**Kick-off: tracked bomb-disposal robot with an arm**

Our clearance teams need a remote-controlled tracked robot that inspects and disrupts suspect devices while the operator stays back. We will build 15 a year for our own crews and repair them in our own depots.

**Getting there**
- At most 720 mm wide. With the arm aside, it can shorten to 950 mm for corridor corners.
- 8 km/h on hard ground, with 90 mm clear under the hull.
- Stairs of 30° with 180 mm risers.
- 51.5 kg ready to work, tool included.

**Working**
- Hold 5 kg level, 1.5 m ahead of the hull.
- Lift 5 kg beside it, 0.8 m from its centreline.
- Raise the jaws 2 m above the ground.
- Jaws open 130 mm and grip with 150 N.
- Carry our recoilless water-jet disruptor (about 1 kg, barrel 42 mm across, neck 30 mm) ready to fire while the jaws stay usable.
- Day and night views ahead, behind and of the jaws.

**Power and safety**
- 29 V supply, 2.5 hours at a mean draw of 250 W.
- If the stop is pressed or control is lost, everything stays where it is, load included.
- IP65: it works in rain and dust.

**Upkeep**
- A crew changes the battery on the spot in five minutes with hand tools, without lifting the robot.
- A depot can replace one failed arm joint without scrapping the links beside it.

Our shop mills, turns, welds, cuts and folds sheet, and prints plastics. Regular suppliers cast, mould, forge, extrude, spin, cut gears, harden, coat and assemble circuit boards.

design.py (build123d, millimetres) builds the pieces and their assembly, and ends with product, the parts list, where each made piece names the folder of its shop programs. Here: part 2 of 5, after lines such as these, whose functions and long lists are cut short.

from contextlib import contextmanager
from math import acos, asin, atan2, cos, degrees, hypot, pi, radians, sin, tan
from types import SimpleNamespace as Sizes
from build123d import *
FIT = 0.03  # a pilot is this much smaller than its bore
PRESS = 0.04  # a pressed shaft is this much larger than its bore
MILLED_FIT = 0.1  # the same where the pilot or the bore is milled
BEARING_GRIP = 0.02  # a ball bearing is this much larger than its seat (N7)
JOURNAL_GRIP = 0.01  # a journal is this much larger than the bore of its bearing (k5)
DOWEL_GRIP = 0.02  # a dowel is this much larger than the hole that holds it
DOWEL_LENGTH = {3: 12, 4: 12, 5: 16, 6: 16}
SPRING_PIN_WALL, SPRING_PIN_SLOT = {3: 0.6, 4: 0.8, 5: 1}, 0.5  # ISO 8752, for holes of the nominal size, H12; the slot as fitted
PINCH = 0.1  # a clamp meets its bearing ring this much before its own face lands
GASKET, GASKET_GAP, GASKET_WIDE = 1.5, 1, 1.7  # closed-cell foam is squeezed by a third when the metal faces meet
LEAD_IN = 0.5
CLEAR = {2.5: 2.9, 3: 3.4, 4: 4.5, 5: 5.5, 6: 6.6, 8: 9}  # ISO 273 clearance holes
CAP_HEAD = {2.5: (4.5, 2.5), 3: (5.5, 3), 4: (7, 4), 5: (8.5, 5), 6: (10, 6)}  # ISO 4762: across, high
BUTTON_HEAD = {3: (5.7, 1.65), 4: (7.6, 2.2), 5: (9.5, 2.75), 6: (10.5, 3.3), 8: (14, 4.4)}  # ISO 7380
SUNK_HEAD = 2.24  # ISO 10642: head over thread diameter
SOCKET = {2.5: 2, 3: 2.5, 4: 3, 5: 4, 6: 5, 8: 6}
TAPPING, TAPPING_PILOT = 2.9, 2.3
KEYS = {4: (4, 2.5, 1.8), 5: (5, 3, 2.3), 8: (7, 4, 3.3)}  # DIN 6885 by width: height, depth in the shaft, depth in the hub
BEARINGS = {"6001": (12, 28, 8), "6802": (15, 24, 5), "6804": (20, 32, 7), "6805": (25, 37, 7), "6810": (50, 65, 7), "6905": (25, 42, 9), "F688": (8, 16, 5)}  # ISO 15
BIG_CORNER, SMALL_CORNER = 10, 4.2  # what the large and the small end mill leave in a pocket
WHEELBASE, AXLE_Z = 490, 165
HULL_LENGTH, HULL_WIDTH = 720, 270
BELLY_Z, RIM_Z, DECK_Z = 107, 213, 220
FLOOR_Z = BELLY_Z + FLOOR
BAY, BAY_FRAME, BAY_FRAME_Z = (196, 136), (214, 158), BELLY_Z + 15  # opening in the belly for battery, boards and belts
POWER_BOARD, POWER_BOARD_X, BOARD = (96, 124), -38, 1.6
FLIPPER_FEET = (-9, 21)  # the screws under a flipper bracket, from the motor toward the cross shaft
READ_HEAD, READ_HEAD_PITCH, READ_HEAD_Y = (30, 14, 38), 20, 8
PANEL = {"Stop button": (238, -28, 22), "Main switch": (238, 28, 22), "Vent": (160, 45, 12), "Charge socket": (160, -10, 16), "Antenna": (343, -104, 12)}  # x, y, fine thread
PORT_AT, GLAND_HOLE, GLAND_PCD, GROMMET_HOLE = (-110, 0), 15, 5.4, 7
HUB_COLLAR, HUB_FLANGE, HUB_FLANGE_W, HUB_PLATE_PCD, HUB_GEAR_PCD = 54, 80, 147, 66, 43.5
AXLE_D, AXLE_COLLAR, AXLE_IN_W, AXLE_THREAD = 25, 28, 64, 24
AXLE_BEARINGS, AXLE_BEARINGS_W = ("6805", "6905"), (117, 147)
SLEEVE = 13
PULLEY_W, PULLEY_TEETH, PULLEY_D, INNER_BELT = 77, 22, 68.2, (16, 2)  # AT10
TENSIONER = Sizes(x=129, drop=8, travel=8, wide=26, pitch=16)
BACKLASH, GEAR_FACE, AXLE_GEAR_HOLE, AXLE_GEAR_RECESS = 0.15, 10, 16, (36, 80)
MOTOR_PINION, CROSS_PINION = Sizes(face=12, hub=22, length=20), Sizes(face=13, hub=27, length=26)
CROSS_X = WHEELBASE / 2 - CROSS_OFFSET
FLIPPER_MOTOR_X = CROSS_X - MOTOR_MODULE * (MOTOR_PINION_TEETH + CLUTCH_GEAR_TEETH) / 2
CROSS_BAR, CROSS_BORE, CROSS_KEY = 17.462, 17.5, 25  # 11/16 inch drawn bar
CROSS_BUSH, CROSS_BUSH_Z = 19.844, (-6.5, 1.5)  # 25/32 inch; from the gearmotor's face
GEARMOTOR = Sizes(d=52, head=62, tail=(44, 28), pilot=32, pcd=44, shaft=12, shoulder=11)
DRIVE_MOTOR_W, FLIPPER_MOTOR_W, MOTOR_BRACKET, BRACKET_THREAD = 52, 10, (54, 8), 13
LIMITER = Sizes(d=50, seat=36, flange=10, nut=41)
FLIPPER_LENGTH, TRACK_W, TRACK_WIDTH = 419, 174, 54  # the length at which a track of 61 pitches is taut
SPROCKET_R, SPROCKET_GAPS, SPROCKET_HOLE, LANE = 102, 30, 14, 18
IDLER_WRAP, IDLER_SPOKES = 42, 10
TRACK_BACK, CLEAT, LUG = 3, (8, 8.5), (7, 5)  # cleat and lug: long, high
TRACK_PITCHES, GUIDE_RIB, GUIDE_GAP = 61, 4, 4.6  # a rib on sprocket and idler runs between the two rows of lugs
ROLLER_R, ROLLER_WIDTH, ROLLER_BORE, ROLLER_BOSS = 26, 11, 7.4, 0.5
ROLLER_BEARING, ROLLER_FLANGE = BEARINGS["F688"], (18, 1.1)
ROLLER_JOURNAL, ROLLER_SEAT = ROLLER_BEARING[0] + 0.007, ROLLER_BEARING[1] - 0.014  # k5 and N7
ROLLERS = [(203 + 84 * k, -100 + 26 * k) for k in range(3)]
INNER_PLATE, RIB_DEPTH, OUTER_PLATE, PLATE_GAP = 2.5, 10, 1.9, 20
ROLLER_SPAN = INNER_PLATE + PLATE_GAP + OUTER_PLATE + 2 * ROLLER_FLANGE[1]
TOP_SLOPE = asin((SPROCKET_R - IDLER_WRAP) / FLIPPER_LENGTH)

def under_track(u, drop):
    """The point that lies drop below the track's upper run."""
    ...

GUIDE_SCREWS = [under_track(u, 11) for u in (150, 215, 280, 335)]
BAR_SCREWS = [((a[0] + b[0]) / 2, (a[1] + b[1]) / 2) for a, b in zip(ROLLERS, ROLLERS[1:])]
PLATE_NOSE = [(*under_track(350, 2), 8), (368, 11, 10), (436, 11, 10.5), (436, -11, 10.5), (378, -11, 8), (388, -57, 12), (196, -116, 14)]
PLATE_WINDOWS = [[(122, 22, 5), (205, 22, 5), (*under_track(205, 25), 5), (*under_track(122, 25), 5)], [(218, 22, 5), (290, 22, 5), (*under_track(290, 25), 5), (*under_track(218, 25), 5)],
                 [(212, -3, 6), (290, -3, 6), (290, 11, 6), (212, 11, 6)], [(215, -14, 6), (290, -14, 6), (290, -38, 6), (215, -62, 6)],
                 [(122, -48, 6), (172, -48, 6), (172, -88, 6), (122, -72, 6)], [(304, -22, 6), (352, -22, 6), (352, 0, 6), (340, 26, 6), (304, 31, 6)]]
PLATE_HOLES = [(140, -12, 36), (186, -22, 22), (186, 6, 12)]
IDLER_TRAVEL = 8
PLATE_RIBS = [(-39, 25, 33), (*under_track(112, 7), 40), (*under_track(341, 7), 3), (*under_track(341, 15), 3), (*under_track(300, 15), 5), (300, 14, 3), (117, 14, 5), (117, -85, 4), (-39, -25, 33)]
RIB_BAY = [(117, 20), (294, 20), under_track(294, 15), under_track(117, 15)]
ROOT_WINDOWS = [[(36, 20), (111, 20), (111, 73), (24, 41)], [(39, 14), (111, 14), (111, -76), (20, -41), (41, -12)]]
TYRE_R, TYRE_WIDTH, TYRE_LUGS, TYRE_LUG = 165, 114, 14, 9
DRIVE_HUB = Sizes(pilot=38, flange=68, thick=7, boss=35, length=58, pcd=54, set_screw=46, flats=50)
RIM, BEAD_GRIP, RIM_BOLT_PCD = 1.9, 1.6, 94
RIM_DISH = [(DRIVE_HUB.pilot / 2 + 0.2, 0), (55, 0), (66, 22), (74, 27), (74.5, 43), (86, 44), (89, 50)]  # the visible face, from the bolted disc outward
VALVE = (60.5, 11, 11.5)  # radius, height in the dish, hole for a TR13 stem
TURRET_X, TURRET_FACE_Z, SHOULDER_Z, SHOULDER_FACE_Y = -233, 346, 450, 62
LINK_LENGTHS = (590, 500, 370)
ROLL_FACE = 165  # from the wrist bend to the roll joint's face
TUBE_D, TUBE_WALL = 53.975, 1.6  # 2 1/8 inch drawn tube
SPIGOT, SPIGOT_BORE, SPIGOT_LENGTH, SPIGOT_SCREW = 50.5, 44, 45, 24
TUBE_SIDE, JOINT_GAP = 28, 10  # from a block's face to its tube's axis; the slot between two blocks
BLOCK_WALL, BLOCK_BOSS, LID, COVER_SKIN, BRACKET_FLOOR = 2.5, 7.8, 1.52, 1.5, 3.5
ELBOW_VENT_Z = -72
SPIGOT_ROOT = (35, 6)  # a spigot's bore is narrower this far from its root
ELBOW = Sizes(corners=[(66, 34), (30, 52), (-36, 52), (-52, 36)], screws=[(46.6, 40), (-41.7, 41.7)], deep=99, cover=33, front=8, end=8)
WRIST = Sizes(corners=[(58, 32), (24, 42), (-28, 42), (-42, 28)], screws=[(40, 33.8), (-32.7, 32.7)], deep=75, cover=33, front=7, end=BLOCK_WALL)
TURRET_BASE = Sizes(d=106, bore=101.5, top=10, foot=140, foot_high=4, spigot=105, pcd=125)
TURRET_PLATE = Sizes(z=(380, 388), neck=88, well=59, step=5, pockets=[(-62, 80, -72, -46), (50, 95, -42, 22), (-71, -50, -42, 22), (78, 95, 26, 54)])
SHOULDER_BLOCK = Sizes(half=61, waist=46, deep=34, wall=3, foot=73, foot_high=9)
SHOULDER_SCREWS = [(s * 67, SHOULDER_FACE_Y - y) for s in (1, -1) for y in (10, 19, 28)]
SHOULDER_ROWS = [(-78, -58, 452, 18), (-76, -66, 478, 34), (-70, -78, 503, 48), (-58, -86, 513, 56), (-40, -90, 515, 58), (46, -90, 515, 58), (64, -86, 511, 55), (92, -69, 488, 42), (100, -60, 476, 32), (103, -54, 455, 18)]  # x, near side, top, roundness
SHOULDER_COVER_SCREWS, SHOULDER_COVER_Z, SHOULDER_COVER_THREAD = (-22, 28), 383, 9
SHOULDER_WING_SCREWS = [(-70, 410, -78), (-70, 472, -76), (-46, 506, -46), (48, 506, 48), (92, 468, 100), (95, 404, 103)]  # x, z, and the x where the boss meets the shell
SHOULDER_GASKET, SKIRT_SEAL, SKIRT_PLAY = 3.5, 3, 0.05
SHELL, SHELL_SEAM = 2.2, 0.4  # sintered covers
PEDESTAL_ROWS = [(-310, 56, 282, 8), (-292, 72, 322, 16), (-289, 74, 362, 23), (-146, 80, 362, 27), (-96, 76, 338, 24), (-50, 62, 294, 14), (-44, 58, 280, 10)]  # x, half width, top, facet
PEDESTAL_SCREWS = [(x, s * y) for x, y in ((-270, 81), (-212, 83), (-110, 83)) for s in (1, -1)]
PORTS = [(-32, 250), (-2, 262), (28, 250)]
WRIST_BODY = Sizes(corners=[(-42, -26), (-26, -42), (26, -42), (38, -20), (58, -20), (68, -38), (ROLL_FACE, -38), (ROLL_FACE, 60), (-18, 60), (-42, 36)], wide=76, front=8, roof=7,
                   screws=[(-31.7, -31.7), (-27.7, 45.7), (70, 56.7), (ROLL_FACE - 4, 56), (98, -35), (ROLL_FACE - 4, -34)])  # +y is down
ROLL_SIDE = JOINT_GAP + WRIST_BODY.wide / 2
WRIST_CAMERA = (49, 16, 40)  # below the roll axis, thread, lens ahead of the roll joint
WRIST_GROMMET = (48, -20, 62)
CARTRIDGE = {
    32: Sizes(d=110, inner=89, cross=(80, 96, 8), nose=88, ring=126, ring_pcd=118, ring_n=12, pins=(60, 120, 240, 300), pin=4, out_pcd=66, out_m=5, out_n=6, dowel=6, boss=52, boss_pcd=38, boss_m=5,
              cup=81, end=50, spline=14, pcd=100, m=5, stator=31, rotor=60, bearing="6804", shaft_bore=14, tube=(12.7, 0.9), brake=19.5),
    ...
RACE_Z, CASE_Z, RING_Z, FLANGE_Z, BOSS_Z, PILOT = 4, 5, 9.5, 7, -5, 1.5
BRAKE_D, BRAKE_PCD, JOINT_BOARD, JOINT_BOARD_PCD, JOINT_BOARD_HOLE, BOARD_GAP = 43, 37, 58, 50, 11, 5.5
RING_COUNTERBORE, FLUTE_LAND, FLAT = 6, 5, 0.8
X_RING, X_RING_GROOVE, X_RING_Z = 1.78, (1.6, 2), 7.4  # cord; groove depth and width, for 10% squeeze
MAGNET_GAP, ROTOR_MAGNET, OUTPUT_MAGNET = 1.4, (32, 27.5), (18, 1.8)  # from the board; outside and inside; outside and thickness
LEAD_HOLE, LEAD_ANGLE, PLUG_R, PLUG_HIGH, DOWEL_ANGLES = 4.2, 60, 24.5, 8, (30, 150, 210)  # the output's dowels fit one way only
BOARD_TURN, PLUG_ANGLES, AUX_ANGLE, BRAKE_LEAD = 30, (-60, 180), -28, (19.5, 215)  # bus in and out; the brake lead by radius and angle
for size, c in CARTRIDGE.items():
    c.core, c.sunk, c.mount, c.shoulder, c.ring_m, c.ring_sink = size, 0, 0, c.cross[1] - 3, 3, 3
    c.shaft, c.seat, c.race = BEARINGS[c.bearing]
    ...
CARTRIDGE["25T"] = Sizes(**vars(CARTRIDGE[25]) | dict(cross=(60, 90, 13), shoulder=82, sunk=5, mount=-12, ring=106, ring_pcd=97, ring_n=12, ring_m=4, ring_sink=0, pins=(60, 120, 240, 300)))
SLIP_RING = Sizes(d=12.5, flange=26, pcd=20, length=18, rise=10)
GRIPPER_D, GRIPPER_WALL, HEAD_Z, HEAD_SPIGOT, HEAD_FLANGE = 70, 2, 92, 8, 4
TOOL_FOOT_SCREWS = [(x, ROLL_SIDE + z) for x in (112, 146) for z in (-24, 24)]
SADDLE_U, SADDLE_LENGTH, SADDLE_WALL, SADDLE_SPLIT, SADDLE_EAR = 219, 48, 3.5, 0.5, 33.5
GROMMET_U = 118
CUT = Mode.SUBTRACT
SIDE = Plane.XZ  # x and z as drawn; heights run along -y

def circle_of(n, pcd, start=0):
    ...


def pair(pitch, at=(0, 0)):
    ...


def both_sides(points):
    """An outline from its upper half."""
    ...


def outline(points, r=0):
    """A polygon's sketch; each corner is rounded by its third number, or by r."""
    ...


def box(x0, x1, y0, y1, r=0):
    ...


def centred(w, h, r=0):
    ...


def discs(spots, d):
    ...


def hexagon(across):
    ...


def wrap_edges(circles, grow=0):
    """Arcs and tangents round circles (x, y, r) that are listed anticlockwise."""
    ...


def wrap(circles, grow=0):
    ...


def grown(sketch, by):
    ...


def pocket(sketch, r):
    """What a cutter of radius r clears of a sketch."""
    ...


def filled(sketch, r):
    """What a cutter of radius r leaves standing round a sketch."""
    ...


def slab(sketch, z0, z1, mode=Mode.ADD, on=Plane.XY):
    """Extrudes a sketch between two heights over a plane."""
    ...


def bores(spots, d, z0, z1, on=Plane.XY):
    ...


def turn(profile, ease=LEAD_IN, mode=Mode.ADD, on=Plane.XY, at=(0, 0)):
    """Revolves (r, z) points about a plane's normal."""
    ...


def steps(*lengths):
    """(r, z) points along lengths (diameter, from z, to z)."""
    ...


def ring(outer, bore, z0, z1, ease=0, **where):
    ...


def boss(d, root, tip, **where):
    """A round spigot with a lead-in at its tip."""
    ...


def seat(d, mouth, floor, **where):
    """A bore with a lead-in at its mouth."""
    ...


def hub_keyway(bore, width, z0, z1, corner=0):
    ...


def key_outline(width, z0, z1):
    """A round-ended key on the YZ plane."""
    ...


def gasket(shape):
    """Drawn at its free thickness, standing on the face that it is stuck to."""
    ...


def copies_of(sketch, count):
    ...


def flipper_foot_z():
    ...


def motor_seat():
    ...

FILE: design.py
def make_flipper_bracket():
    """Also rides on the cross shaft, so that the gears' force stays inside it and the floor takes only the torque."""
    (wide, thick), foot, reach, (back, step) = MOTOR_BRACKET, BAY_FRAME_Z - AXLE_Z, CROSS_X - FLIPPER_MOTOR_X, CROSS_BUSH_Z
    with BuildPart() as bracket:
        slab(outline([(-wide / 2, foot, 1), (wide / 2, foot, 1), (33, -24, 10), (reach + 14, -9, 12), (reach + 14, 9, 12), (wide / 2, wide / 2, 10), (-wide / 2, wide / 2, 20)]), back, thick)
        slab(wrap([(0, 0, GEARMOTOR.d / 2 + 0.5), (-36, 18, 45)]), back, 0, CUT)
        slab(wrap([(reach, 0, LIMITER.d / 2 + 1), (reach + 30, 0, 50)]), step, thick, CUT)
        motor_seat()
        seat(CROSS_BUSH, step, back, at=(reach, 0))
        bores([(u, flipper_foot_z()) for u in FLIPPER_FEET], 5, -foot - BRACKET_THREAD - 2, -foot, SIDE)
    return bracket.part


def make_cross_bush():
    with BuildPart() as bush:
        ring(CROSS_BUSH + PRESS, CROSS_BORE, *CROSS_BUSH_Z, 0.3)
    return bush.part


def make_tensioner_post():
    """A wheel slides in its slot to tension an inner belt; the origin is on the wheel's axis."""
    t, thick, foot = TENSIONER, MOTOR_BRACKET[1], FLOOR_Z - AXLE_Z + TENSIONER.drop
    with BuildPart() as post:
        slab(outline([(-t.wide / 2, foot, 1), (t.wide / 2, foot, 1), (8, t.travel + 3, 7), (-8, t.travel + 3, 7)]), -thick, 0)
        slab(wrap([(0, s * t.travel / 2, CLEAR[6] / 2) for s in (1, -1)]), -thick, 0, CUT)
        bores(pair(t.pitch, (0, -thick / 2)), 4, -foot - BRACKET_THREAD, -foot, SIDE)
    return post.part


def make_gearmotor(can):
    """Planetary head, flat motor, brake and encoder; the mounting face is z = 0."""
    g, (d, long) = GEARMOTOR, can
    back = -g.head - long
    with BuildPart() as motor:
        turn(steps((g.tail[0], back - g.tail[1], back), (d, back, -g.head), (g.d, -g.head, 0), (g.pilot - FIT, 0, 3), (g.shaft + 3.1, 3, -20)) + [(0, -20), (0, back - g.tail[1])])
        bores(circle_of(4, g.pcd, 45), 4, -10, 0)
    return motor.part


def make_gearmotor_shaft():
    g, end = GEARMOTOR, GEARMOTOR.shoulder + MOTOR_PINION.length - 0.2
    with BuildPart() as shaft:
        turn(steps((g.shaft + 3, -19.9, g.shoulder), (g.shaft - FIT, g.shoulder, end)) + [(0, end), (0, -19.9)], 0.3)
        slab(key_outline(4 - FIT, g.shoulder + 0.5, end - 0.5), 3.5, g.shaft / 2 + 1.5, on=Plane.YZ)
        bores([(0, 0)], 4, end - 12, end)
    return shaft.part


def make_limiter_hub():
    with BuildPart() as hub:
        turn(steps((LIMITER.d, -LIMITER.flange, 0), (LIMITER.seat - 0.05, 0, GEAR_FACE), (LIMITER.seat - 2, GEAR_FACE, GEAR_FACE + 10), (CROSS_BORE, GEAR_FACE + 10, -LIMITER.flange)), 0.3)
        hub_keyway(CROSS_BORE, 5, -LIMITER.flange, GEAR_FACE + 10)
        bores([(0, -LIMITER.flange / 2)], 4, 0, LIMITER.d, SIDE)
    return hub.part


def make_limiter_nut():
    """Adjusting nut with its disc springs and friction lining."""
    with BuildPart() as nut:
        ring(LIMITER.d, LIMITER.seat - 2, 0, 4, 0.3)
        slab(hexagon(LIMITER.nut) - discs([(0, 0)], LIMITER.seat - 2), 4, 10)
    return nut.part


def make_shaft_magnet():
    with BuildPart() as magnet:
        ring(2 * (AXLE_Z - FLOOR_Z - READ_HEAD[2] - 1), CROSS_BORE, -4, 4, 0.3)
    return magnet.part


def make_pulley():
    wide, end = INNER_BELT[0] + 5, AXLE_BEARINGS_W[0] - SLEEVE - PULLEY_W
    with BuildPart() as pulley:
        turn(steps((74, 0, 1), (PULLEY_D, 1, wide), (74, wide, wide + 1), (35, wide + 1, end), (AXLE_D, end, 0)), 0)
        slab(copies_of(outline([(PULLEY_D / 2 - 2.4, -2.6), (PULLEY_D / 2 + 0.5, -4), (PULLEY_D / 2 + 0.5, 4), (PULLEY_D / 2 - 2.4, 2.6)]), PULLEY_TEETH), 1, wide, CUT)
        bores(circle_of(6, 49, 30), 11, 0, wide + 1)
        hub_keyway(AXLE_D, 8, 0, end)
    return pulley.part


def make_inner_belt():
    """Drawn by its back, without its teeth"""
    pulleys = [(WHEELBASE / 2, 0, PULLEY_D / 2), (-WHEELBASE / 2, 0, PULLEY_D / 2), (TENSIONER.x, -TENSIONER.drop, IDLER_WRAP - LUG[1])]
    with BuildPart() as belt:
        slab(wrap(pulleys, INNER_BELT[1]) - wrap(pulleys), -INNER_BELT[0] / 2, INNER_BELT[0] / 2)
    return belt.part


# ================================================================ flipper
def plate_openings(thick):
    slab(Sketch() + [outline(window) for window in PLATE_WINDOWS], -thick / 2, thick / 2, CUT)
    for u, v, d in PLATE_HOLES:
        bores([(u, v)], d, -thick / 2, thick / 2)
    bores(ROLLERS, ROLLER_SEAT, -thick / 2, thick / 2)
    slab(wrap([(FLIPPER_LENGTH + IDLER_TRAVEL / 2, 0, CLEAR[6] / 2), (FLIPPER_LENGTH - IDLER_TRAVEL, 0, CLEAR[6] / 2)]), -thick / 2, thick / 2, CUT)


def make_inner_plate():
    """Carries the flipper; ribs on its inboard side stiffen it against side loads"""
    face, back = INNER_PLATE / 2, INNER_PLATE / 2 - RIB_DEPTH
    with BuildPart() as plate:
        slab(outline([(-41, 27, 35), (*under_track(110, 2), 40), *PLATE_NOSE, (100, -84, 40), (-41, -27, 35)]), -face, face)
        slab(outline(PLATE_RIBS) - outline(RIB_BAY, SMALL_CORNER) + discs(BAR_SCREWS, 9), back, -face)
        plate_openings(INNER_PLATE)
        slab(Sketch() + [outline(window, SMALL_CORNER) for window in ROOT_WINDOWS], back, face, CUT)
        bores([(0, 0)], BEARINGS["6810"][0], back, face)
        bores(circle_of(6, HUB_PLATE_PCD), CLEAR[5], back, face)
        bores(GUIDE_SCREWS + BAR_SCREWS, 4, back, face)
    return plate.part


def make_mirrored_inner_plate():
    original = make_inner_plate()
    with BuildPart() as plate:
        mirror(original, about=Plane.XY)
    return plate.part


def make_outer_plate():
    with BuildPart() as plate:
        slab(outline([(*under_track(108, 2), 8), *PLATE_NOSE, (108, -87, 8)]), -OUTER_PLATE / 2, OUTER_PLATE / 2)
        plate_openings(OUTER_PLATE)
        bores(GUIDE_SCREWS + BAR_SCREWS, CLEAR[4], -OUTER_PLATE / 2, OUTER_PLATE / 2)
    return plate.part


def make_roller_bar():
    """Spacer between the plates; it passes round the middle roller's bearings."""
    with BuildPart() as bar:
        slab(filled(wrap([(*spot, 5) for spot in BAR_SCREWS]) + discs([ROLLERS[1]], ROLLER_BEARING[1] + 7), BIG_CORNER), -PLATE_GAP / 2, PLATE_GAP / 2)
        bores([ROLLERS[1]], ROLLER_BEARING[1] + 1, -PLATE_GAP / 2, PLATE_GAP / 2)
        bores(BAR_SCREWS, CLEAR[4], -PLATE_GAP / 2, PLATE_GAP / 2)
    return bar.part


def make_guide_bar():
    """Spacer between the plates; the upper run's lugs slide on it."""
    ends = [GUIDE_SCREWS[0], GUIDE_SCREWS[-1]]
    rail = wrap([(u + 2.5 * sin(TOP_SLOPE), v + 2.5 * cos(TOP_SLOPE), 2.5) for u, v in ends])
    with BuildPart() as bar:
        slab(filled(rail + discs(GUIDE_SCREWS, 9.9), BIG_CORNER), -PLATE_GAP / 2, PLATE_GAP / 2)
        bores(GUIDE_SCREWS, CLEAR[4], -PLATE_GAP / 2, PLATE_GAP / 2)
    return bar.part


def make_roller():
    """Its boss lies on the inner ring of a bearing."""
    face, web = ROLLER_BOSS + ROLLER_WIDTH, ROLLER_BOSS + ROLLER_WIDTH - 5
    with BuildPart() as roller:
        turn(steps((10.4, 0, ROLLER_BOSS), (2 * ROLLER_R, ROLLER_BOSS, face), (2 * ROLLER_R - 8, face, web), (ROLLER_BORE, web, 0)))
    return roller.part


def make_roller_axle():
    """Both seats are knurled, to bite into the rollers."""
    half, end, knurl = ROLLER_SPAN / 2, ROLLER_SPAN / 2 + ROLLER_WIDTH - 2, ROLLER_BORE + 2 * PRESS
    with BuildPart() as axle:
        turn(steps((knurl, -end, -half), (ROLLER_JOURNAL, 1 - half, half - 1), (knurl, half, end)) + [(0, end), (0, -end)], 0.4)
    return axle.part


def make_flanged_race():
    """The outer ring of a roller's bearing; its flange lies on the plate's outside."""
    with BuildPart() as race:
        add(make_race(*ROLLER_BEARING, False))
        ring(ROLLER_FLANGE[0], ROLLER_BEARING[1] - 1, 0, ROLLER_FLANGE[1])
    return race.part


def make_sprocket():
    web = LANE / 2 - 6
    with BuildPart() as sprocket:
        slab(discs([(0, 0)], 2 * SPROCKET_R), -LANE / 2, LANE / 2)
        slab(copies_of(wrap([(SPROCKET_R - LUG[1] + 3.2, 0, SMALL_CORNER), (SPROCKET_R + 3, 0, 6.5)]), SPROCKET_GAPS), -LANE / 2, LANE / 2, CUT)
        slab(discs([(0, 0)], 2 * SPROCKET_R), -GUIDE_RIB / 2, GUIDE_RIB / 2)
        bores([(0, 0)], 2 * SPROCKET_R - 18, -LANE / 2, web)
        bores(circle_of(8, 128, 22.5), 41, web, LANE / 2)
        bores(circle_of(8, 166), SPROCKET_HOLE, web, LANE / 2)
        seat(DRIVE_HUB.pilot + MILLED_FIT, LANE / 2, web)
        bores(circle_of(4, DRIVE_HUB.pcd, 45), CLEAR[6], web, LANE / 2)
    return sprocket.part


def spoked_wheel():
    r, (_, bore, wide) = IDLER_WRAP - LUG[1], BEARINGS["6001"]
    with BuildPart() as idler:
        slab(discs([(0, 0)], 2 * r), -LANE / 2, LANE / 2)
        slab(copies_of(wrap([(r - 8.3, 0, 5.3), (bore / 2 + 5, 0, 3.3)]), IDLER_SPOKES), -LANE / 2, LANE / 2, CUT)
        bores([(0, 0)], bore - 4, -LANE / 2, LANE / 2)
        seat(bore - 2 * PRESS, LANE / 2, -wide / 2)
    return idler.part


def make_tensioner_wheel():
    return spoked_wheel()


def make_idler():
    with BuildPart() as idler:
        add(spoked_wheel())
        ring(2 * IDLER_WRAP, 2 * (IDLER_WRAP - LUG[1]) - 1, -GUIDE_RIB / 2, GUIDE_RIB / 2)
    return idler.part


def make_idler_axle():
    d, _, wide = BEARINGS["6001"]
    with BuildPart() as axle:
        turn(steps((d + 3, -PLATE_GAP / 2, -wide / 2), (d + JOURNAL_GRIP, -wide / 2, PLATE_GAP / 2)) + [(0, PLATE_GAP / 2), (0, -PLATE_GAP / 2)], 0.3)
        bores([(0, 0)], 6, -PLATE_GAP / 2, PLATE_GAP / 2)
    return axle.part


def make_track():
    """A corded belt with cleats outside and two rows of drive lugs inside; on the cord line its pitch is the sprocket's."""
    wheels = [(0, 0, SPROCKET_R), (*ROLLERS[0], ROLLER_R), (*ROLLERS[-1], ROLLER_R), (FLIPPER_LENGTH, 0, IDLER_WRAP)]
    cord = TRACK_BACK / 2
    edges = wrap_edges(wheels, cord)
    total, behind = sum(e.length for e in edges), (SPROCKET_R + cord) * (pi / 2 + TOP_SLOPE)
    cleats, lugs = [], []
    for k in range(TRACK_PITCHES):
        s = (behind + k * total / TRACK_PITCHES) % total
        for edge in edges:
            if s <= edge.length:
                break
            s -= edge.length
        spot, way = edge.position_at(s / edge.length), edge.tangent_at(s / edge.length)
        at = lambda along, out: (spot.X + way.X * along + way.Y * (out - cord), spot.Y + way.Y * along - way.X * (out - cord))
        cleats.append(outline([at(-CLEAT[0] / 2 - 1, 1), at(CLEAT[0] / 2 + 1, 1), at(CLEAT[0] / 2 - 1.5, TRACK_BACK + CLEAT[1]), at(1.5 - CLEAT[0] / 2, TRACK_BACK + CLEAT[1])]))
        lugs.append(outline([at(-LUG[0] / 2, 1), at(LUG[0] / 2, 1), at(LUG[0] / 2 - 2, -LUG[1]), at(2 - LUG[0] / 2, -LUG[1])]))
    with BuildPart() as track:
        slab(wrap(wheels, TRACK_BACK) - wrap(wheels) + cleats, -TRACK_WIDTH / 2, TRACK_WIDTH / 2)
        for side in (1, -1):
            slab(Sketch() + lugs, side * GUIDE_GAP / 2, side * LANE / 2)
    return track.part


# ================================================================ wheel
def make_drive_hub():
    """Carries the sprocket, and turned round, the wheel; a set screw keeps the sprocket's on when the wheel is off."""
    h = DRIVE_HUB
    with BuildPart() as hub:
        turn(steps((h.pilot - FIT, 0, LANE), (h.flange, LANE, LANE + h.thick), (h.boss, LANE + h.thick, h.length), (AXLE_D, h.length, 0)))
        slab(centred(h.flats, h.flats), 0, h.length, Mode.INTERSECT)
        bores(circle_of(4, h.pcd, 45), 6, LANE, LANE + h.thick)
        hub_keyway(AXLE_D, 8, 0, h.length)
        bores([(0, h.set_screw)], 5, 0, h.boss, SIDE)
    return hub.part


def rim_line(depth):
    """The dish's (r, z) line, depth under its visible face."""
    ways = [(Vector(b) - Vector(a)).normalized() for a, b in zip(RIM_DISH, RIM_DISH[1:])]
    normals = [Vector(w.Y, -w.X) for w in ways]
    mitres = [normals[0], *((a + b) / (1 + a.dot(b)) for a, b in zip(normals, normals[1:])), normals[-1]]
    return [(p[0] + m.X * depth, p[1] + m.Y * depth + RIM) for p, m in zip(RIM_DISH, mitres)]


def rim_section():
    face, back = rim_line(0), rim_line(RIM)
    bends = [0, 3, 3 + RIM, 3, 3 + RIM, 3, 0]
    return outline([(*p, r) for p, r in zip(face, bends)] + [(*p, r and 6 + RIM - r) for p, r in zip(back, bends)][::-1])


def valve_plane():
    (r0, z0), (r1, z1) = RIM_DISH[1:3]
    return Plane((VALVE[0], 0, VALVE[1] + RIM), x_dir=(0, 1, 0), z_dir=(z0 - z1, 0, r1 - r0))


def rim_bolts():
    return circle_of(8, RIM_BOLT_PCD, 22.5)


def make_rim_half():
    with BuildPart() as rim:
        revolve(SIDE * rim_section(), Axis.Z)
        bores(circle_of(4, DRIVE_HUB.pcd, 45), CLEAR[6], 0, RIM)
        bores(rim_bolts(), CLEAR[4], 0, RIM)
        bores([(0, 0)], VALVE[2], -RIM - 2, 1.5, valve_plane())
    return rim.part


def make_valve():
    with BuildPart() as valve:
        turn([(0, -RIM - 3), (7.5, -RIM - 3), (7.5, -RIM - 0.05), (VALVE[2] / 2, -RIM - 0.05), (VALVE[2] / 2, 0.3), (6.4, 0.7), (4.5, 16), (3.8, 23), (4.6, 23), (4.6, 33), (0, 34)], 0)
    return valve.part


def make_tyre():
    """A bar-tread tyre, drawn without its inner tube"""
    half, crown, (bead, flange) = TYRE_WIDTH / 2, TYRE_R - TYRE_LUG, rim_line(RIM)[4]
    outside = [(bead - BEAD_GRIP - 0.1, flange - 7, 0), (bead - BEAD_GRIP, flange - 0.2, 4.5), (88, flange + 0.8, 6), (98, half - 6, 14), (118, half + 1, 40), (crown - 1, half - 6, 22)]
    inside = [(crown - 4, half - 8.5, 19), (118, half - 2, 37), (98, half - 9.5, 14), (86, flange - 7, 0)]
    mirrored = lambda points: [(r, -z, k) for r, z, k in reversed(points)]
    with BuildPart() as bar:
        slab(outline([(-26, -4), (-14, -6), (21, 36), (25, half + 6), (7, half + 6), (5, 40)]), 110, TYRE_R + 5, on=Plane.YZ)
        slab(discs([(0, 0)], 2 * TYRE_R), -half, half + 6, Mode.INTERSECT)
        slab(outline([(140, -12), (TYRE_R + 1, -12), (TYRE_R + 1, 16), (TYRE_R - 6, half - 9), (crown - 10, half - 1), (crown - 24, half + 0.5), (122, half - 3), (140, 30)]), -40, 40, Mode.INTERSECT, SIDE)
    with BuildPart() as tyre:
        revolve(SIDE * outline(outside + mirrored(outside)), Axis.Z)
        add([one.rotate(Axis.Z, 360 * (k + shift) / TYRE_LUGS) for one, shift in ((bar.part, 0), (bar.part.mirror(Plane.XY), 0.5)) for k in range(TYRE_LUGS)])
        revolve(SIDE * outline(inside + [(bead - 3, flange - 7, 0), (bead - 3, 7 - flange, 0)] + mirrored(inside)), Axis.Z, mode=CUT)
    return tyre.part


def make_wheel_knob():
    with BuildPart() as knob:
        turn([(0, -16), (4, -16), (4, 0), (17, 0), (17, 3), (9, 4), (9, 16), (5, 17), (0, 17)], 0)
        slab(copies_of(wrap([(16, 0, 4), (4, 0, 5)]), 3), 7, 14)
    return knob.part


# ================================================================ standard parts
def make_screw(kind, m, length):
    with BuildPart() as screw:
        shank = [(0, -length), (0.38 * m, -length), (m / 2, -length + 0.12 * m)]
        if kind == "Cap":
            d, high = CAP_HEAD[m]
            turn(shank + [(m / 2, 0), (d / 2, 0), (d / 2, 0.9 * high), (0.45 * d, high), (0, high)], 0)
        elif kind == "Button":
            d, high = BUTTON_HEAD[m]
            turn(shank + [(m / 2, 0), (d / 2, 0), (d / 2, 0.15 * high), (0.4 * d, 0.6 * high), (0.26 * d, high), (0, high)], 0)
        elif kind == "Sunk":
            high = 0
            turn(shank + [(m / 2, m * (1 - SUNK_HEAD) / 2), (SUNK_HEAD * m / 2, 0), (0, 0)], 0)
        elif kind == "Set":
            high = 0
            turn(shank + [(m / 2, 0), (0, 0)], 0)
        else:
            high = 2.4
            turn([(0, -length), (0.3, -length), (m / 2, 2.3 - length), (m / 2, 0), (2.75, 0), (2.75, 1.4), (1.8, high), (0, high)], 0)
        slab(hexagon({"Cap": SOCKET.get(m), "Set": m / 2, "Tapping": 2}.get(kind, SOCKET.get(m - 1, 2))), high - 0.4 * m, high, CUT)
    return screw.part


def make_race(bore, outside, wide, inner, split=0.32):
    """One ring of a rolling bearing; the outer one holds the balls."""
    between = bore + split * (outside - bore)
    with BuildPart() as race:
        ring(*((between, bore) if inner else (outside, between + 0.1)), 0, wide)
        chamfer(race.edges().filter_by(GeomType.CIRCLE).group_by(SortBy.RADIUS)[0 if inner else -1], 0.3)
    return race.part


def make_seal(bore, outside, wide):
    with BuildPart() as seal:
        middle = (bore + outside) / 4
        turn([(outside / 2, 0), (outside / 2, wide), (middle, wide), (bore / 2, 1.5), (bore / 2, 1), (middle, wide - 1.5), (outside / 2 - 0.8, wide - 1), (outside / 2 - 0.8, 0)], 0)
    return seal.part


def make_x_ring(shaft):
    """Drawn at its free section, round the middle of its groove."""
    section = centred(X_RING, X_RING, 0.35) - discs(circle_of(4, 1.4 * X_RING), 0.6 * X_RING)
    with BuildPart() as x_ring:
        revolve(SIDE * Pos((shaft + X_RING_GROOVE[0]) / 2, 0) * section, Axis.Z)
    return x_ring.part


def make_key(width, length):
    with BuildPart() as key:
        slab(key_outline(width, 0, length), 0, KEYS[width][0], on=Plane.YZ)
        chamfer(key.faces().sort_by(Axis.X)[-1].edges(), 0.25)
    return key.part


def make_washer(bore, outside, thick):
    with BuildPart() as washer:
        ring(outside, bore, 0, thick)
    return washer.part


def make_dowel(d, length):
    with BuildPart() as dowel:
        turn(steps((d, 0, length)) + [(0, length), (0, 0)], 0.1 * d)
    return dowel.part


def make_spring_pin(d, length):
    """Drawn as it sits, closed to its hole; free, it is 0.3 to 0.6 larger."""
    with BuildPart() as pin:
        ring(d, d - 2 * SPRING_PIN_WALL[d], 0, length)
        chamfer(pin.edges().filter_by(GeomType.CIRCLE).group_by(SortBy.RADIUS)[-1], SPRING_PIN_WALL[d] / 2)
        slab(box(0, d, -SPRING_PIN_SLOT / 2, SPRING_PIN_SLOT / 2), 0, length, CUT)
    return pin.part


def make_standoff(length):
    """Hexagon spacer, M3 male and female."""
    with BuildPart() as standoff:
        slab(hexagon(5), 0, length)
        slab(discs([(0, 0)], 3), -5, 0)
        bores([(0, 0)], 3, length - 7, length)
    return standoff.part


def make_hex_bolt(m, length, across, high):
    with BuildPart() as bolt:
        turn([(0, -length), (0.38 * m, -length), (m / 2, -length + 0.12 * m), (m / 2, 0), (0, 0)], 0)
        slab(hexagon(across), 0, high)
    return bolt.part


def make_lock_nut(m, across, high):
    with BuildPart() as nut:
        slab(hexagon(across), 0, 0.8 * m)
        turn([(0, 0.8 * m), (across / 2 - 0.2, 0.8 * m), (0.4 * across, high), (0, high)], 0)
        bores([(0, 0)], m, 0, high)
    return nut.part


def make_o_ring(bore, cord):
    with BuildPart() as o_ring:
        Torus((bore + cord) / 2, cord / 2)
    return o_ring.part


def make_thin_nut(m, across, thick):
    with BuildPart() as nut:
        slab(hexagon(across) - discs([(0, 0)], m), 0, thick)
    return nut.part


# ================================================================ joint cartridge
def ring_screws(c):
    return circle_of(c.ring_n, c.ring_pcd, 180 / c.ring_n)


def long_screws(c):
    return circle_of(6, c.pcd, 30)


def output_screws(c):
    return circle_of(c.out_n, c.out_pcd)


def boss_screws(c):
    return circle_of(6, c.boss_pcd, 30)


def boss_pins(c):
    """Spring pins that take the torque from the flexspline into the output flange."""
    return circle_of(3 if c.core == 17 else 6, c.boss_pcd)


def case_dowels(c):
    """Take the torque from the gear case into its housing."""
    return [circle_of(1, c.ring_pcd, angle)[0] for angle in c.pins]


def spline_pins(c):
    """Take the torque from the circular spline into the gear case. They are spring pins, which give to the scatter of a bought piece's holes; the pilot centres it."""
    return circle_of(3, c.pcd)


def output_dowels(c):
    """Take the torque from the output flange into the link."""
    return [circle_of(1, c.out_pcd, angle)[0] for angle in DOWEL_ANGLES]


def flatted(d):
    """A round with one flat, for the rotor shaft's two ends."""
    return discs([(0, 0)], d) - box(d / 2 - FLAT, d, -d, d)


def make_gear_case(size):
    """Seats the crossed roller bearing in front and the circular spline behind."""
    c = CARTRIDGE[size]
    _, outside, wide = c.cross
    back, top, floor = c.spline - c.end - c.sunk, CASE_Z - PINCH, RACE_Z - wide
    with BuildPart() as case:
        turn(steps((c.d - FIT, back, c.mount), (c.ring, c.mount, top), (outside, top, floor), (c.shoulder, floor, floor - 0.6), (c.inner, floor - 0.6, back)), 0.4)
        bores(ring_screws(c), CLEAR[c.ring_m], c.mount, top)
        bores(case_dowels(c), c.pin + FIT, c.mount, top)
        bores(long_screws(c), c.m, back, back + 2 * c.m + 5)
        bores(spline_pins(c), c.m, back, back + DOWEL_LENGTH[c.m] / 2 + 2)
    return case.part


def x_ring_groove(c):
    """Its diameter, and from and to."""
    deep, wide = X_RING_GROOVE
    return c.nose + 2 * deep, X_RING_Z - wide / 2, X_RING_Z + wide / 2


def make_bearing_ring(size):
    """Clamps the crossed roller bearing's outer ring and holds the seal."""
    c = CARTRIDGE[size]
    with BuildPart() as clamp:
        turn(steps((c.cross[1] - 0.1, RACE_Z, CASE_Z), (c.ring, CASE_Z, RING_Z), (c.nose + 0.3, RING_Z, CASE_Z), (c.shoulder, CASE_Z, RACE_Z)), 0.3)
        bores([(0, 0)], *x_ring_groove(c))
        bores(ring_screws(c), CLEAR[c.ring_m], CASE_Z, RING_Z)
        if c.ring_sink:
            bores(ring_screws(c), RING_COUNTERBORE, RING_Z - c.ring_sink, RING_Z)
    return clamp.part


def flexspline_screw_z(c):
    return FLANGE_Z - c.boss_m - 2 - c.sunk


def make_output_flange(size):
    c = CARTRIDGE[size]
    bore, _, wide = c.cross
    back, cup = -FLANGE_Z - c.sunk, BOSS_Z - c.sunk
    with BuildPart() as flange:
        turn(steps((bore + (8 if c.sunk else 3.5), back, RACE_Z - wide), (bore, RACE_Z - wide, FLANGE_Z), (c.tube[0] + 0.1, FLANGE_Z, cup), (c.boss, cup, back)), 0.4)
        bores(output_screws(c), c.out_m, back, FLANGE_Z)
        bores(boss_screws(c), CLEAR[c.boss_m], cup, FLANGE_Z)
        bores(boss_screws(c), CAP_HEAD[c.boss_m][0] + 0.5, flexspline_screw_z(c), FLANGE_Z)
        bores(boss_pins(c), c.boss_m, cup, FLANGE_Z)
        bores(output_dowels(c), c.dowel - DOWEL_GRIP, back, FLANGE_Z)
    return flange.part


def flute(c):
    """The room between two long screws, which is milled away for lightness."""
    r = 6
    middle = c.inner / 2 + 2 + r
    half = 30 - degrees(acos((middle ** 2 + (c.pcd / 2) ** 2 - (r + CLEAR[c.m] / 2 + 1.5) ** 2) / (middle * c.pcd)))
    with BuildSketch(mode=Mode.PRIVATE) as sketch:
        SlotArc(CenterArc((0, 0), middle, -half, 2 * half, mode=Mode.PRIVATE), 2 * r)
    return sketch.sketch


def make_motor_housing(size):
    c = CARTRIDGE[size]
    end = c.rear - PILOT
    with BuildPart() as housing:
        turn(steps((c.d - 0.2, end, -c.end), (c.inner, -c.end, -c.end - PILOT - 0.3), (c.seat - 3, -c.end - PILOT - 0.3, c.front), (c.seat - BEARING_GRIP, c.front, c.winding), (c.inner, c.winding, end)), 0.4)
        slab(copies_of(flute(c), 6), end, -c.end - FLUTE_LAND, CUT)
        bores(long_screws(c), CLEAR[c.m], end, -c.end)
    return housing.part


def make_end_shield(size):
    c = CARTRIDGE[size]
    face = c.rear - PILOT
    outside = steps((JOINT_BOARD - 1, c.back, c.shield), (c.d - 0.2, c.shield, face)) if c.shield > c.back else steps((c.d - 0.2, c.back, face))
    with BuildPart() as shield:
        turn(outside + steps((c.inner - FIT, face, c.rear - 0.2), (c.seat - BEARING_GRIP, c.rear - 0.2, c.rear - c.race), (c.seat - 3, c.rear - c.race, c.back)), 0.4)
        bores(long_screws(c), CLEAR[c.m], c.shield, face)
        bores(circle_of(3, JOINT_BOARD_PCD), 3, c.back, c.rear)
        bores(circle_of(3, BRAKE_PCD, 30), 2.5, c.back, c.rear)
        bores([c.lead], LEAD_HOLE, c.back, c.rear)
    return shield.part

def make_rotor_shaft(size):
    c = CARTRIDGE[size]
    nose, tail, journal = c.spline + 1 - c.end, c.back - c.brake - 2, c.shaft + JOURNAL_GRIP
    with BuildPart() as shaft:
        turn(steps((journal, tail, c.rear), (c.shaft + 2.8, c.rear, c.front - c.race), (journal, c.front - c.race, nose), (c.shaft_bore, nose, tail)), 0.3)
        for z0, z1 in ((c.front + 1, nose), (tail, c.back - 1)):
            slab(box(c.shaft / 2 - FLAT, c.shaft, -c.shaft, c.shaft), z0, z1, CUT)
    return shaft.part


def tube_length(c):
    return FLANGE_Z - c.board - 1


def make_cable_tube(size):
    """Turns with the output; it guards the cable and carries the output encoder's magnet."""
    c = CARTRIDGE[size]
    with BuildPart() as tube:
        ring(c.tube[0], c.tube[0] - 2 * c.tube[1], 0, tube_length(c))
    return tube.part


def make_circular_spline(size):
    c = CARTRIDGE[size]
    face = c.spline - c.end
    with BuildPart() as spline:
        turn(steps((c.inner - FIT, -c.end - PILOT, -c.end), (c.d - 0.2, -c.end, face), (c.inner - FIT, face, face + PILOT), (c.cup + 0.6, face + PILOT, -c.end - PILOT)), 0.3)
        bores(long_screws(c), CLEAR[c.m], -c.end, face)
        bores(spline_pins(c), c.m, -c.end, face)
    return spline.part


def make_flexspline(size):
    c = CARTRIDGE[size]
    floor = BOSS_Z - 2 * c.boss_m
    with BuildPart() as cup:
        turn(steps((c.cup, -c.end, -FLANGE_Z - 3), (c.boss - FIT, -FLANGE_Z - 3, BOSS_Z), (c.tube[0] + 1, BOSS_Z, floor), (c.boss - FIT, floor, -FLANGE_Z - 3.5), (c.cup - 1, -FLANGE_Z - 3.5, -c.end)), 0)
        bores(boss_screws(c), c.boss_m, floor, BOSS_Z)
        bores(boss_pins(c), c.boss_m, floor, BOSS_Z)
    return cup.part


def make_wave_generator(size):
    c = CARTRIDGE[size]
    with BuildPart() as generator:
        slab(discs([(0, 0)], c.cup - 1.4) - flatted(c.shaft + 0.04), -c.end, c.spline + 1 - c.end)
    return generator.part


def make_stator(size):
    c = CARTRIDGE[size]
    with BuildPart() as stator:
        turn(steps((c.inner - 4, c.rear + 0.3, c.rear + 3), (c.inner - 0.05, c.rear + 3, c.winding), (c.rotor + 1, c.winding, c.rear + 0.3)), 0.4)
    return stator.part


def make_rotor(size):
    c = CARTRIDGE[size]
    with BuildPart() as rotor:
        ring(c.rotor, c.shaft + 2.85, c.rear + 3, c.winding - 2, 0.4)
    return rotor.part


def make_brake(size):
    """A friction brake that a permanent magnet closes and its coil opens, round the disc's room."""
    c = CARTRIDGE[size]
    with BuildPart() as brake:
        turn(steps((BRAKE_D, c.back - c.brake, c.back), (c.shaft + 4, c.back, c.back - 1.5), (33, c.back - 1.5, c.back - 4.5), (c.shaft + 4, c.back - 4.5, c.back - c.brake)), 0)
        bores(circle_of(3, BRAKE_PCD, 30), CLEAR[2.5], c.back - c.brake, c.back)
        bores([c.lead], LEAD_HOLE, c.back - c.brake, c.back)
    return brake.part


def make_brake_disc(size):
    c = CARTRIDGE[size]
    with BuildPart() as disc:
        turn(steps((c.shaft + 3, c.back - 9, c.back - 4.3), (32, c.back - 4.3, c.back - 1.7)) + [(0, c.back - 1.7), (0, c.back - 9)], 0)
        slab(flatted(c.shaft + 0.04), c.back - 9, c.back, CUT)
    return disc.part


def make_rotor_magnet(size):
    """A narrow track of 28 poles on a steel cup. Its field dies away within 4 mm, so the output's encoder inside it reads only the two-pole ring."""
    (outside, inside), top = ROTOR_MAGNET, BOARD_GAP - MAGNET_GAP - 0.5
    with BuildPart() as magnet:
        turn(steps((outside, 0, top), (CARTRIDGE[size].shaft + 0.04, top, top - 1.5), (inside, top - 1.5, 0)), 0)
    return magnet.part


def make_output_magnet(size):
    with BuildPart() as magnet:
        ring(OUTPUT_MAGNET[0], CARTRIDGE[size].tube[0] + 0.05, 0, OUTPUT_MAGNET[1])
    return magnet.part


def joint_board_screws():
    return circle_of(3, JOINT_BOARD_PCD, -BOARD_TURN)


def make_joint_board():
    with BuildPart() as board:
        ring(JOINT_BOARD, JOINT_BOARD_HOLE, 0, BOARD)
        bores(joint_board_screws(), 3.2, 0, BOARD)
    return board.part


def make_slip_ring_plate():
    with BuildPart() as plate:
        slab(wrap([(*p, 4) for p in circle_of(3, JOINT_BOARD_PCD)]), 0, LID)
        bores(circle_of(3, JOINT_BOARD_PCD), CLEAR[3], 0, LID)
        bores([(0, 0)], SLIP_RING.d + 0.3, 0, LID)
        bores(circle_of(3, SLIP_RING.pcd), 2.5, 0, LID)
    return plate.part


def make_slip_ring():
    with BuildPart() as capsule:
        turn(steps((SLIP_RING.d, -LID, 0), (SLIP_RING.flange, 0, 2), (SLIP_RING.d, 2, SLIP_RING.length)) + [(0, SLIP_RING.length), (0, 10), (3.9, 10), (3.9, -LID)], 0)
        bores(circle_of(3, SLIP_RING.pcd), CLEAR[2.5], 0, 2)
    return capsule.part


def make_slip_ring_rotor():
    c = CARTRIDGE[17]
    end = -LID - SLIP_RING.rise - BOARD - 5
    with BuildPart() as rotor:
        ring(c.tube[0] - 2 * c.tube[1] - 0.05, 5, end, 9.9)
    return rotor.part


# ================================================================ arm
def block_outline(block):
    return outline(both_sides(block.corners), 3)


def block_screws(block):
    return both_sides(block.screws)


def block_room(block, end=0):
    """end: how thick the wall under the tube's spigot is left."""
    root = block.corners[0][0]
    return pocket(grown(block_outline(block), -BLOCK_WALL) - discs(block_screws(block), BLOCK_BOSS) - box(root - end, root + 1, -root, root), BIG_CORNER)


def hollow(room, mouth, floor):
    """A block's room, with a rebate for the gasket at its mouth."""
    slab(room, mouth, floor, CUT)
    slab(grown(room, GASKET_WIDE), mouth, mouth + (GASKET_GAP if floor > mouth else -GASKET_GAP), CUT)


def end_wall(block, z0, z1):
    """Carries the tube's moment across to the side walls."""
    if block.end > BLOCK_WALL:
        slab(block_outline(block) - block_room(block, block.end), z0, z1)


def tube_spigot(block, z):
    """The hollow stub that an arm tube is bonded on, with a screw from each side."""
    root, end, (neck, long) = block.corners[0][0], Plane.YZ, SPIGOT_ROOT
    boss(SPIGOT, root, root + SPIGOT_LENGTH, on=end, at=(0, z))
    bores([(0, z)], SPIGOT_BORE, root + long, root + SPIGOT_LENGTH, end)
    bores([(0, z)], neck, root - block.end - 3, root + long, end)
    bores([(root + SPIGOT_SCREW, 0)], 3, z - SPIGOT / 2, z + SPIGOT / 2)


def housing(block, c):
    with BuildPart() as part:
        slab(block_outline(block), -block.deep, 0)
        hollow(block_room(block), -block.deep, -block.front)
        end_wall(block, -2 * TUBE_SIDE - 4, -block.front)
        seat(c.d, 0, -block.front)
        bores(ring_screws(c), 3, -block.front, 0)
        bores(case_dowels(c), c.pin - DOWEL_GRIP, -block.front, 0)
        bores(block_screws(block), 3, -block.deep, 11 - block.deep)
        tube_spigot(block, -TUBE_SIDE)
    return part.part


def vent_plane():
    """The middle of an elbow housing's slanted face, where its wall is thick."""
    (x0, y0), (x1, y1) = ELBOW.corners[:2]
    return Plane(((x0 + x1) / 2, (y0 + y1) / 2, ELBOW_VENT_Z), x_dir=(0, 0, 1), z_dir=(y1 - y0, x0 - x1, 0))


def make_elbow_housing():
    with BuildPart() as part:
        add(housing(ELBOW, CARTRIDGE[25]))
        bores([(0, 0)], PANEL["Vent"][2], -14, 0, vent_plane())
    return part.part


def make_wrist_housing():
    return housing(WRIST, CARTRIDGE[17])


def housing_cover(block):
    with BuildPart() as cover:
        slab(block_outline(block), 0, block.cover)
        chamfer(cover.edges().group_by(Axis.Z)[-1], LEAD_IN)
        slab(block_room(block), 0, block.cover - COVER_SKIN, CUT)
        bores(block_screws(block), CLEAR[3], 0, block.cover)
    return cover.part


def make_elbow_cover():
    return housing_cover(ELBOW)


def make_wrist_cover():
    return housing_cover(WRIST)


def nose_lead_in(c):
    """Leads the seal on, and keeps the nose off all but the bearing's inner ring."""
    return max(LEAD_IN, (c.nose - c.cross[0] - 4) / 2)


def output_nose(c, floor):
    """Clamps the crossed roller bearing's inner ring against the output flange; floor is where the screws' heads lie."""
    r, lead = c.nose / 2, nose_lead_in(c)
    turn([(0, JOINT_GAP), (r, JOINT_GAP), (r, RACE_Z + lead), (r - lead, RACE_Z), (0, RACE_Z)], 0)
    seat(c.cross[0] + FIT, RACE_Z, FLANGE_Z + PINCH)
    bores(output_screws(c), CLEAR[c.out_m], FLANGE_Z, floor)
    bores(output_dowels(c), c.dowel + FIT, FLANGE_Z, floor)
    bores([(0, 0)], c.cable_way, FLANGE_Z, floor)


def make_cable_bush(size):
    """Lines the cable way of an output nose; z = 0 is the floor."""
    d, deep = CARTRIDGE[size].cable_way, FLANGE_Z + 0.2 - JOINT_GAP - BRACKET_FLOOR
    with BuildPart() as bush:
        turn(steps((d, deep, 0), (d + 3, 0, 1.5), (d - 3, 1.5, deep)), 0.4)
    return bush.part


def bracket(c):
    top, floor = JOINT_GAP + 2 * TUBE_SIDE, JOINT_GAP + BRACKET_FLOOR
    with BuildPart() as part:
        slab(block_outline(ELBOW), JOINT_GAP, top)
        hollow(block_room(ELBOW), top, floor)
        end_wall(ELBOW, floor, top - GASKET_GAP)
        output_nose(c, floor)
        bores(block_screws(ELBOW), 3, top - 10, top)
        tube_spigot(ELBOW, JOINT_GAP + TUBE_SIDE)
    return part.part


def make_shoulder_bracket():
    return bracket(CARTRIDGE[32])


def make_elbow_bracket():
    return bracket(CARTRIDGE[25])


def flat(shape, screws, thick):
    with BuildPart() as part:
        slab(shape, 0, thick)
        bores(screws, CLEAR[3], 0, thick)
    return part.part


def make_bracket_lid():
    return flat(block_outline(ELBOW), block_screws(ELBOW), LID)


def make_elbow_gasket():
    return gasket(grown(block_room(ELBOW), GASKET_WIDE) - block_room(ELBOW))


def make_wrist_gasket():
    return gasket(grown(block_room(WRIST), GASKET_WIDE) - block_room(WRIST))


def tube_span(link):
    """Where a link's tube begins and ends, from its inner joint."""
    return ELBOW.corners[0][0], LINK_LENGTHS[link] - (WRIST if link == 2 else ELBOW).corners[0][0]


def arm_tube(link):
    start, end = tube_span(link)
    with BuildPart() as tube:
        ring(TUBE_D, TUBE_D - 2 * TUBE_WALL, start, end, on=Plane.YZ)
        bores([(start + SPIGOT_SCREW, 0), (end - SPIGOT_SCREW, 0)], CLEAR[3], -TUBE_D, TUBE_D)
        if link == 2:
            bores([(SADDLE_U, 0)], GROMMET_HOLE, -TUBE_D, TUBE_D, SIDE)
            bores([(GROMMET_U, 0)], GROMMET_HOLE, -TUBE_D, 0, SIDE)
    return tube.part


def make_lower_tube():
    return arm_tube(0)


def make_middle_tube():
    return arm_tube(1)


def make_forearm_tube():
    return arm_tube(2)


def make_turret_base():
    t, c = TURRET_BASE, CARTRIDGE["25T"]
    top = TURRET_FACE_Z + c.mount - DECK_Z
    with BuildPart() as base:
        turn(steps((t.spigot - MILLED_FIT, -4, 0), (t.foot, 0, t.foot_high), (t.d, t.foot_high, top), (c.d, top, top - t.top), (t.bore, top - t.top, -4)))
        bores(circle_of(8, t.pcd, 22.5), CLEAR[6], 0, t.foot_high)
        bores(ring_screws(c), c.ring_m, top - t.top, top)
        bores(case_dowels(c), c.pin - DOWEL_GRIP, top - t.top, top)
    return base.part


def shoulder_section(x, near, top, round_, inset=0):
    """The shoulder cover across x: upright at the near side, rounded over to the top."""
    back, low = SHOULDER_FACE_Y - SHOULDER_BLOCK.wall - GASKET_GAP + (1 if inset else 0), TURRET_PLATE.z[0] - (1 if inset else 0)
    return Plane.YZ.offset(x) * outline([(back, low), (back, top - inset), (near + inset, top - inset, round_ - inset), (near + inset, low)]).face()


def shoulder_rows(inset):
    """Rows of the cover's inside: the steep ends move along x, the rest across."""
    last = len(SHOULDER_ROWS) - 1
    return [(x + inset * (1 if k < 3 else -1 if k > last - 3 else 0), *rest) for k, (x, *rest) in enumerate(SHOULDER_ROWS)]


def wing_screws():
    return [spot[:2] for spot in SHOULDER_WING_SCREWS]


def wing_outline(inset=0):
    """In the turret's x and z."""
    rows, low = shoulder_rows(inset), TURRET_PLATE.z[1]
    return outline([(rows[0][0], low), *((x, top - inset) for x, _, top, _ in rows), (rows[-1][0], low)])


def make_shoulder_cover():
    """Its bosses land on the wing when the gasket is squeezed."""
    wall = SHOULDER_FACE_Y - SHOULDER_BLOCK.wall
    with BuildPart() as cover:
        loft([shoulder_section(*row) for row in SHOULDER_ROWS], ruled=True)
        loft([shoulder_section(*row, SHELL) for row in shoulder_rows(SHELL)], ruled=True, mode=CUT)
        for x, z, shell in SHOULDER_WING_SCREWS:
            toward = (x, z + 4.5) if shell == x else (shell + (3.5 if shell < x else -3.5), z)
            slab(wrap([(x, z, 3.5), (*toward, 3)]), GASKET_GAP - wall, 12 - wall, on=SIDE)
        slab(discs(wing_screws(), 5.6), -wall, GASKET_GAP - wall, on=SIDE)
        bores(wing_screws(), TAPPING_PILOT, -wall, 12 - wall, SIDE)
        bores([(x, SHOULDER_COVER_Z) for x in SHOULDER_COVER_SCREWS], CLEAR[3], 70, 100, SIDE)
    return cover.part


def make_shoulder_gasket():
    low = TURRET_PLATE.z[1]
    return gasket(wing_outline() - wing_outline(SHOULDER_GASKET) - box(SHOULDER_ROWS[0][0] + SHOULDER_GASKET, SHOULDER_ROWS[-1][0] - SHOULDER_GASKET, low - 1, low + 1))


def skirt_line(inset):
    """The plan that lies inset inside the shoulder cover's skirt."""
    edge = [(x, near + SHELL) for x, near, *_ in shoulder_rows(SHELL)]
    inside = outline([(edge[0][0], 2 * SHOULDER_FACE_Y), *edge, (edge[-1][0], 2 * SHOULDER_FACE_Y)])
    return (grown(inside, -inset) if inset else inside) & box(-HULL_WIDTH, HULL_WIDTH, -HULL_WIDTH, SHOULDER_FACE_Y)


def make_skirt_seal():
    """Foam tape round the turret plate's edge; drawn as it sits, squeezed by a third."""
    with BuildPart() as tape:
        slab(skirt_line(0) - skirt_line(GASKET_GAP), TURRET_PLATE.z[1] - SKIRT_SEAL, TURRET_PLATE.z[1])
    return tape.part


def make_turret_plate():
    """The shoulder's floor, with the neck that sits on the turret joint."""
    c, t, (under, top) = CARTRIDGE["25T"], TURRET_PLATE, (z - TURRET_FACE_Z for z in TURRET_PLATE.z)
    floor, near = JOINT_GAP + BRACKET_FLOOR, -SHOULDER_ROWS[4][1] - SHELL
    with BuildPart() as plate:
        slab(skirt_line(SKIRT_PLAY), under, top - SKIRT_SEAL)
        slab(skirt_line(GASKET_GAP), top - SKIRT_SEAL, top)
        slab(discs([(0, 0)], t.neck), JOINT_GAP, under)
        bores([(0, 0)], t.neck - 8, floor + t.step, top)
        bores([(0, 0)], t.well, floor, top)
        slab(Sketch() + [box(*room, SMALL_CORNER) for room in t.pockets], under + 2, top, CUT)
        output_nose(c, floor)
        bores(SHOULDER_SCREWS, 5, under, top)
        bores([(x, SHOULDER_COVER_Z - TURRET_FACE_Z) for x in SHOULDER_COVER_SCREWS], 3, near - SHOULDER_COVER_THREAD, near, SIDE)
    return plate.part


def make_shoulder_housing():
    """Holds the shoulder cartridge; its wing closes the cover, and its foot is bedded in flange sealant. x is the turret's and z = 0 the shoulder's axis, with the face on y = 0."""
    b, c, low = SHOULDER_BLOCK, CARTRIDGE[32], TURRET_PLATE.z[1] - SHOULDER_Z
    half = [(b.foot, low, 0), (b.foot, low + b.foot_high, 1), (b.waist, low + b.foot_high, SMALL_CORNER), (b.half, -22, 20), (b.half, 24, 20), (26, b.half, 20)]
    with BuildPart() as block:
        slab(Pos(0, -SHOULDER_Z) * wing_outline(), 0, b.wall, on=SIDE)
        slab(outline(half + [(-x, z, r) for x, z, r in reversed(half)]), b.wall, b.deep, on=SIDE)
        seat(c.d + MILLED_FIT, 0, b.deep, on=SIDE)
        bores(ring_screws(c), 3, 0, 12, SIDE)
        bores(case_dowels(c), c.pin - DOWEL_GRIP, 0, 10, SIDE)
        bores([(x, z - SHOULDER_Z) for x, z in wing_screws()], CLEAR[3], 0, b.wall, SIDE)
        bores([(x, y - SHOULDER_FACE_Y) for x, y in SHOULDER_SCREWS], CLEAR[5], low, low + b.foot_high)
    return block.part


def pedestal_half(way):
    """The cover parts on the turret's axis, so that both halves slide out from under the shoulder."""

    def section(x, half, top, facet, inset=0):
        low, slant = DECK_Z - (1 if inset else 0), 0.42 * inset
        return Plane.YZ.offset(x) * outline([(s * y, z) for s in (1, -1) for y, z in [(half - inset, low), (half - inset, top - facet - slant), (half - facet - slant, top - inset)][::s]]).face()

    last = len(PEDESTAL_ROWS) - 1
    with BuildPart() as cover:
        loft([section(*row) for row in PEDESTAL_ROWS], ruled=True)
        for x, y in PEDESTAL_SCREWS:
            slab(wrap([(x, y, 6), (x, 0.85 * y, 6)]), DECK_Z, DECK_Z + 4)
        loft([section(x + SHELL * (1 if k < 3 else -1 if k > last - 2 else 0), *rest, SHELL) for k, (x, *rest) in enumerate(PEDESTAL_ROWS)], ruled=True, mode=CUT)
        bores([(TURRET_X, 0)], TURRET_PLATE.neck + 2, TURRET_FACE_Z, TURRET_PLATE.z[0])
        bores(PEDESTAL_SCREWS, CLEAR[4], DECK_Z, DECK_Z + 4)
        bores(PORTS, 16.3, PEDESTAL_ROWS[-1][0] - 5, PEDESTAL_ROWS[-1][0], Plane.YZ)
        slab(box(TURRET_X + way * SHELL_SEAM / 2, TURRET_X - way * HULL_WIDTH, -HULL_WIDTH, HULL_WIDTH), DECK_Z, TURRET_PLATE.z[0], CUT)
    return cover.part


def make_pedestal_nose():
    return pedestal_half(-1)


def make_pedestal_cover():
    return pedestal_half(1)


def make_port():
    """Payload socket with its dust cap on, and the cap's tether."""
    with BuildPart() as port:
        turn(steps((16, -12, 0), (25, 0, 3), (19, 3, 14), (24, 14, 30), (15, 30, 38)) + [(0, 38), (0, -12)])
        with Locations(Plane((0, 23, 21), z_dir=(1, 0, 0))):
            Torus(16, 1.5)
    return port.part


def wrist_outline():
    return outline([(*p, BIG_CORNER if p[1] == WRIST_GROMMET[1] else 3) for p in WRIST_BODY.corners])


def wrist_room():
    w = WRIST_BODY
    solid = box(ROLL_FACE - w.front, ROLL_FACE + 10, -60, 80) + box(98, ROLL_FACE, -60, w.roof - w.wide / 2) + discs(w.screws, BLOCK_BOSS)
    return pocket(grown(wrist_outline(), -BLOCK_WALL) - solid, BIG_CORNER)


def make_wrist_body():
    """The wrist bend's output bracket and the roll joint's housing in one."""
    w, c = WRIST_BODY, CARTRIDGE[17]
    top, floor, front = JOINT_GAP + w.wide, JOINT_GAP + BRACKET_FLOOR, (ROLL_FACE - w.front, ROLL_FACE)
    with BuildPart() as body:
        slab(wrist_outline(), JOINT_GAP, top)
        hollow(wrist_room(), top, floor)
        output_nose(c, floor)
        bores(w.screws, 3, top - 10, top)
        seat(c.d, ROLL_FACE, ROLL_FACE - w.front - BIG_CORNER, on=Plane.YZ, at=(0, ROLL_SIDE))
        bores([(-y, ROLL_SIDE + x) for x, y in ring_screws(c)], 3, ROLL_FACE - 10, ROLL_FACE, Plane.YZ)
        bores([(-y, ROLL_SIDE + x) for x, y in case_dowels(c)], c.pin - DOWEL_GRIP, ROLL_FACE - 10, ROLL_FACE, Plane.YZ)
        bores([(WRIST_CAMERA[0], ROLL_SIDE)], WRIST_CAMERA[1], front[0] - BIG_CORNER, front[1], Plane.YZ)
        bores(TOOL_FOOT_SCREWS, 4, w.wide / 2 - w.roof - 3, w.wide / 2, SIDE)
        bores([WRIST_GROMMET[::2]], GROMMET_HOLE, -WRIST_GROMMET[1] - BLOCK_WALL - 1, -WRIST_GROMMET[1], SIDE)
    return body.part


def make_wrist_lid():
    return flat(wrist_outline(), WRIST_BODY.screws, LID)


def make_wrist_lid_gasket():
    return gasket(grown(wrist_room(), GASKET_WIDE) - wrist_room())


def make_wrist_camera():
    with BuildPart() as camera:
        turn(steps((WRIST_CAMERA[1], -26, 0), (19, 0, WRIST_CAMERA[2]), (11, WRIST_CAMERA[2], WRIST_CAMERA[2] - 1)) + [(0, WRIST_CAMERA[2] - 1), (0, -26)], 0.3)
    return camera.part


# ================================================================ gripper
def head_screw_planes():
    return [Plane((0, 0, HEAD_Z - HEAD_SPIGOT / 2), x_dir=(0, 0, 1), z_dir=(*way, 0)) for way in circle_of(4, 2, 45)]
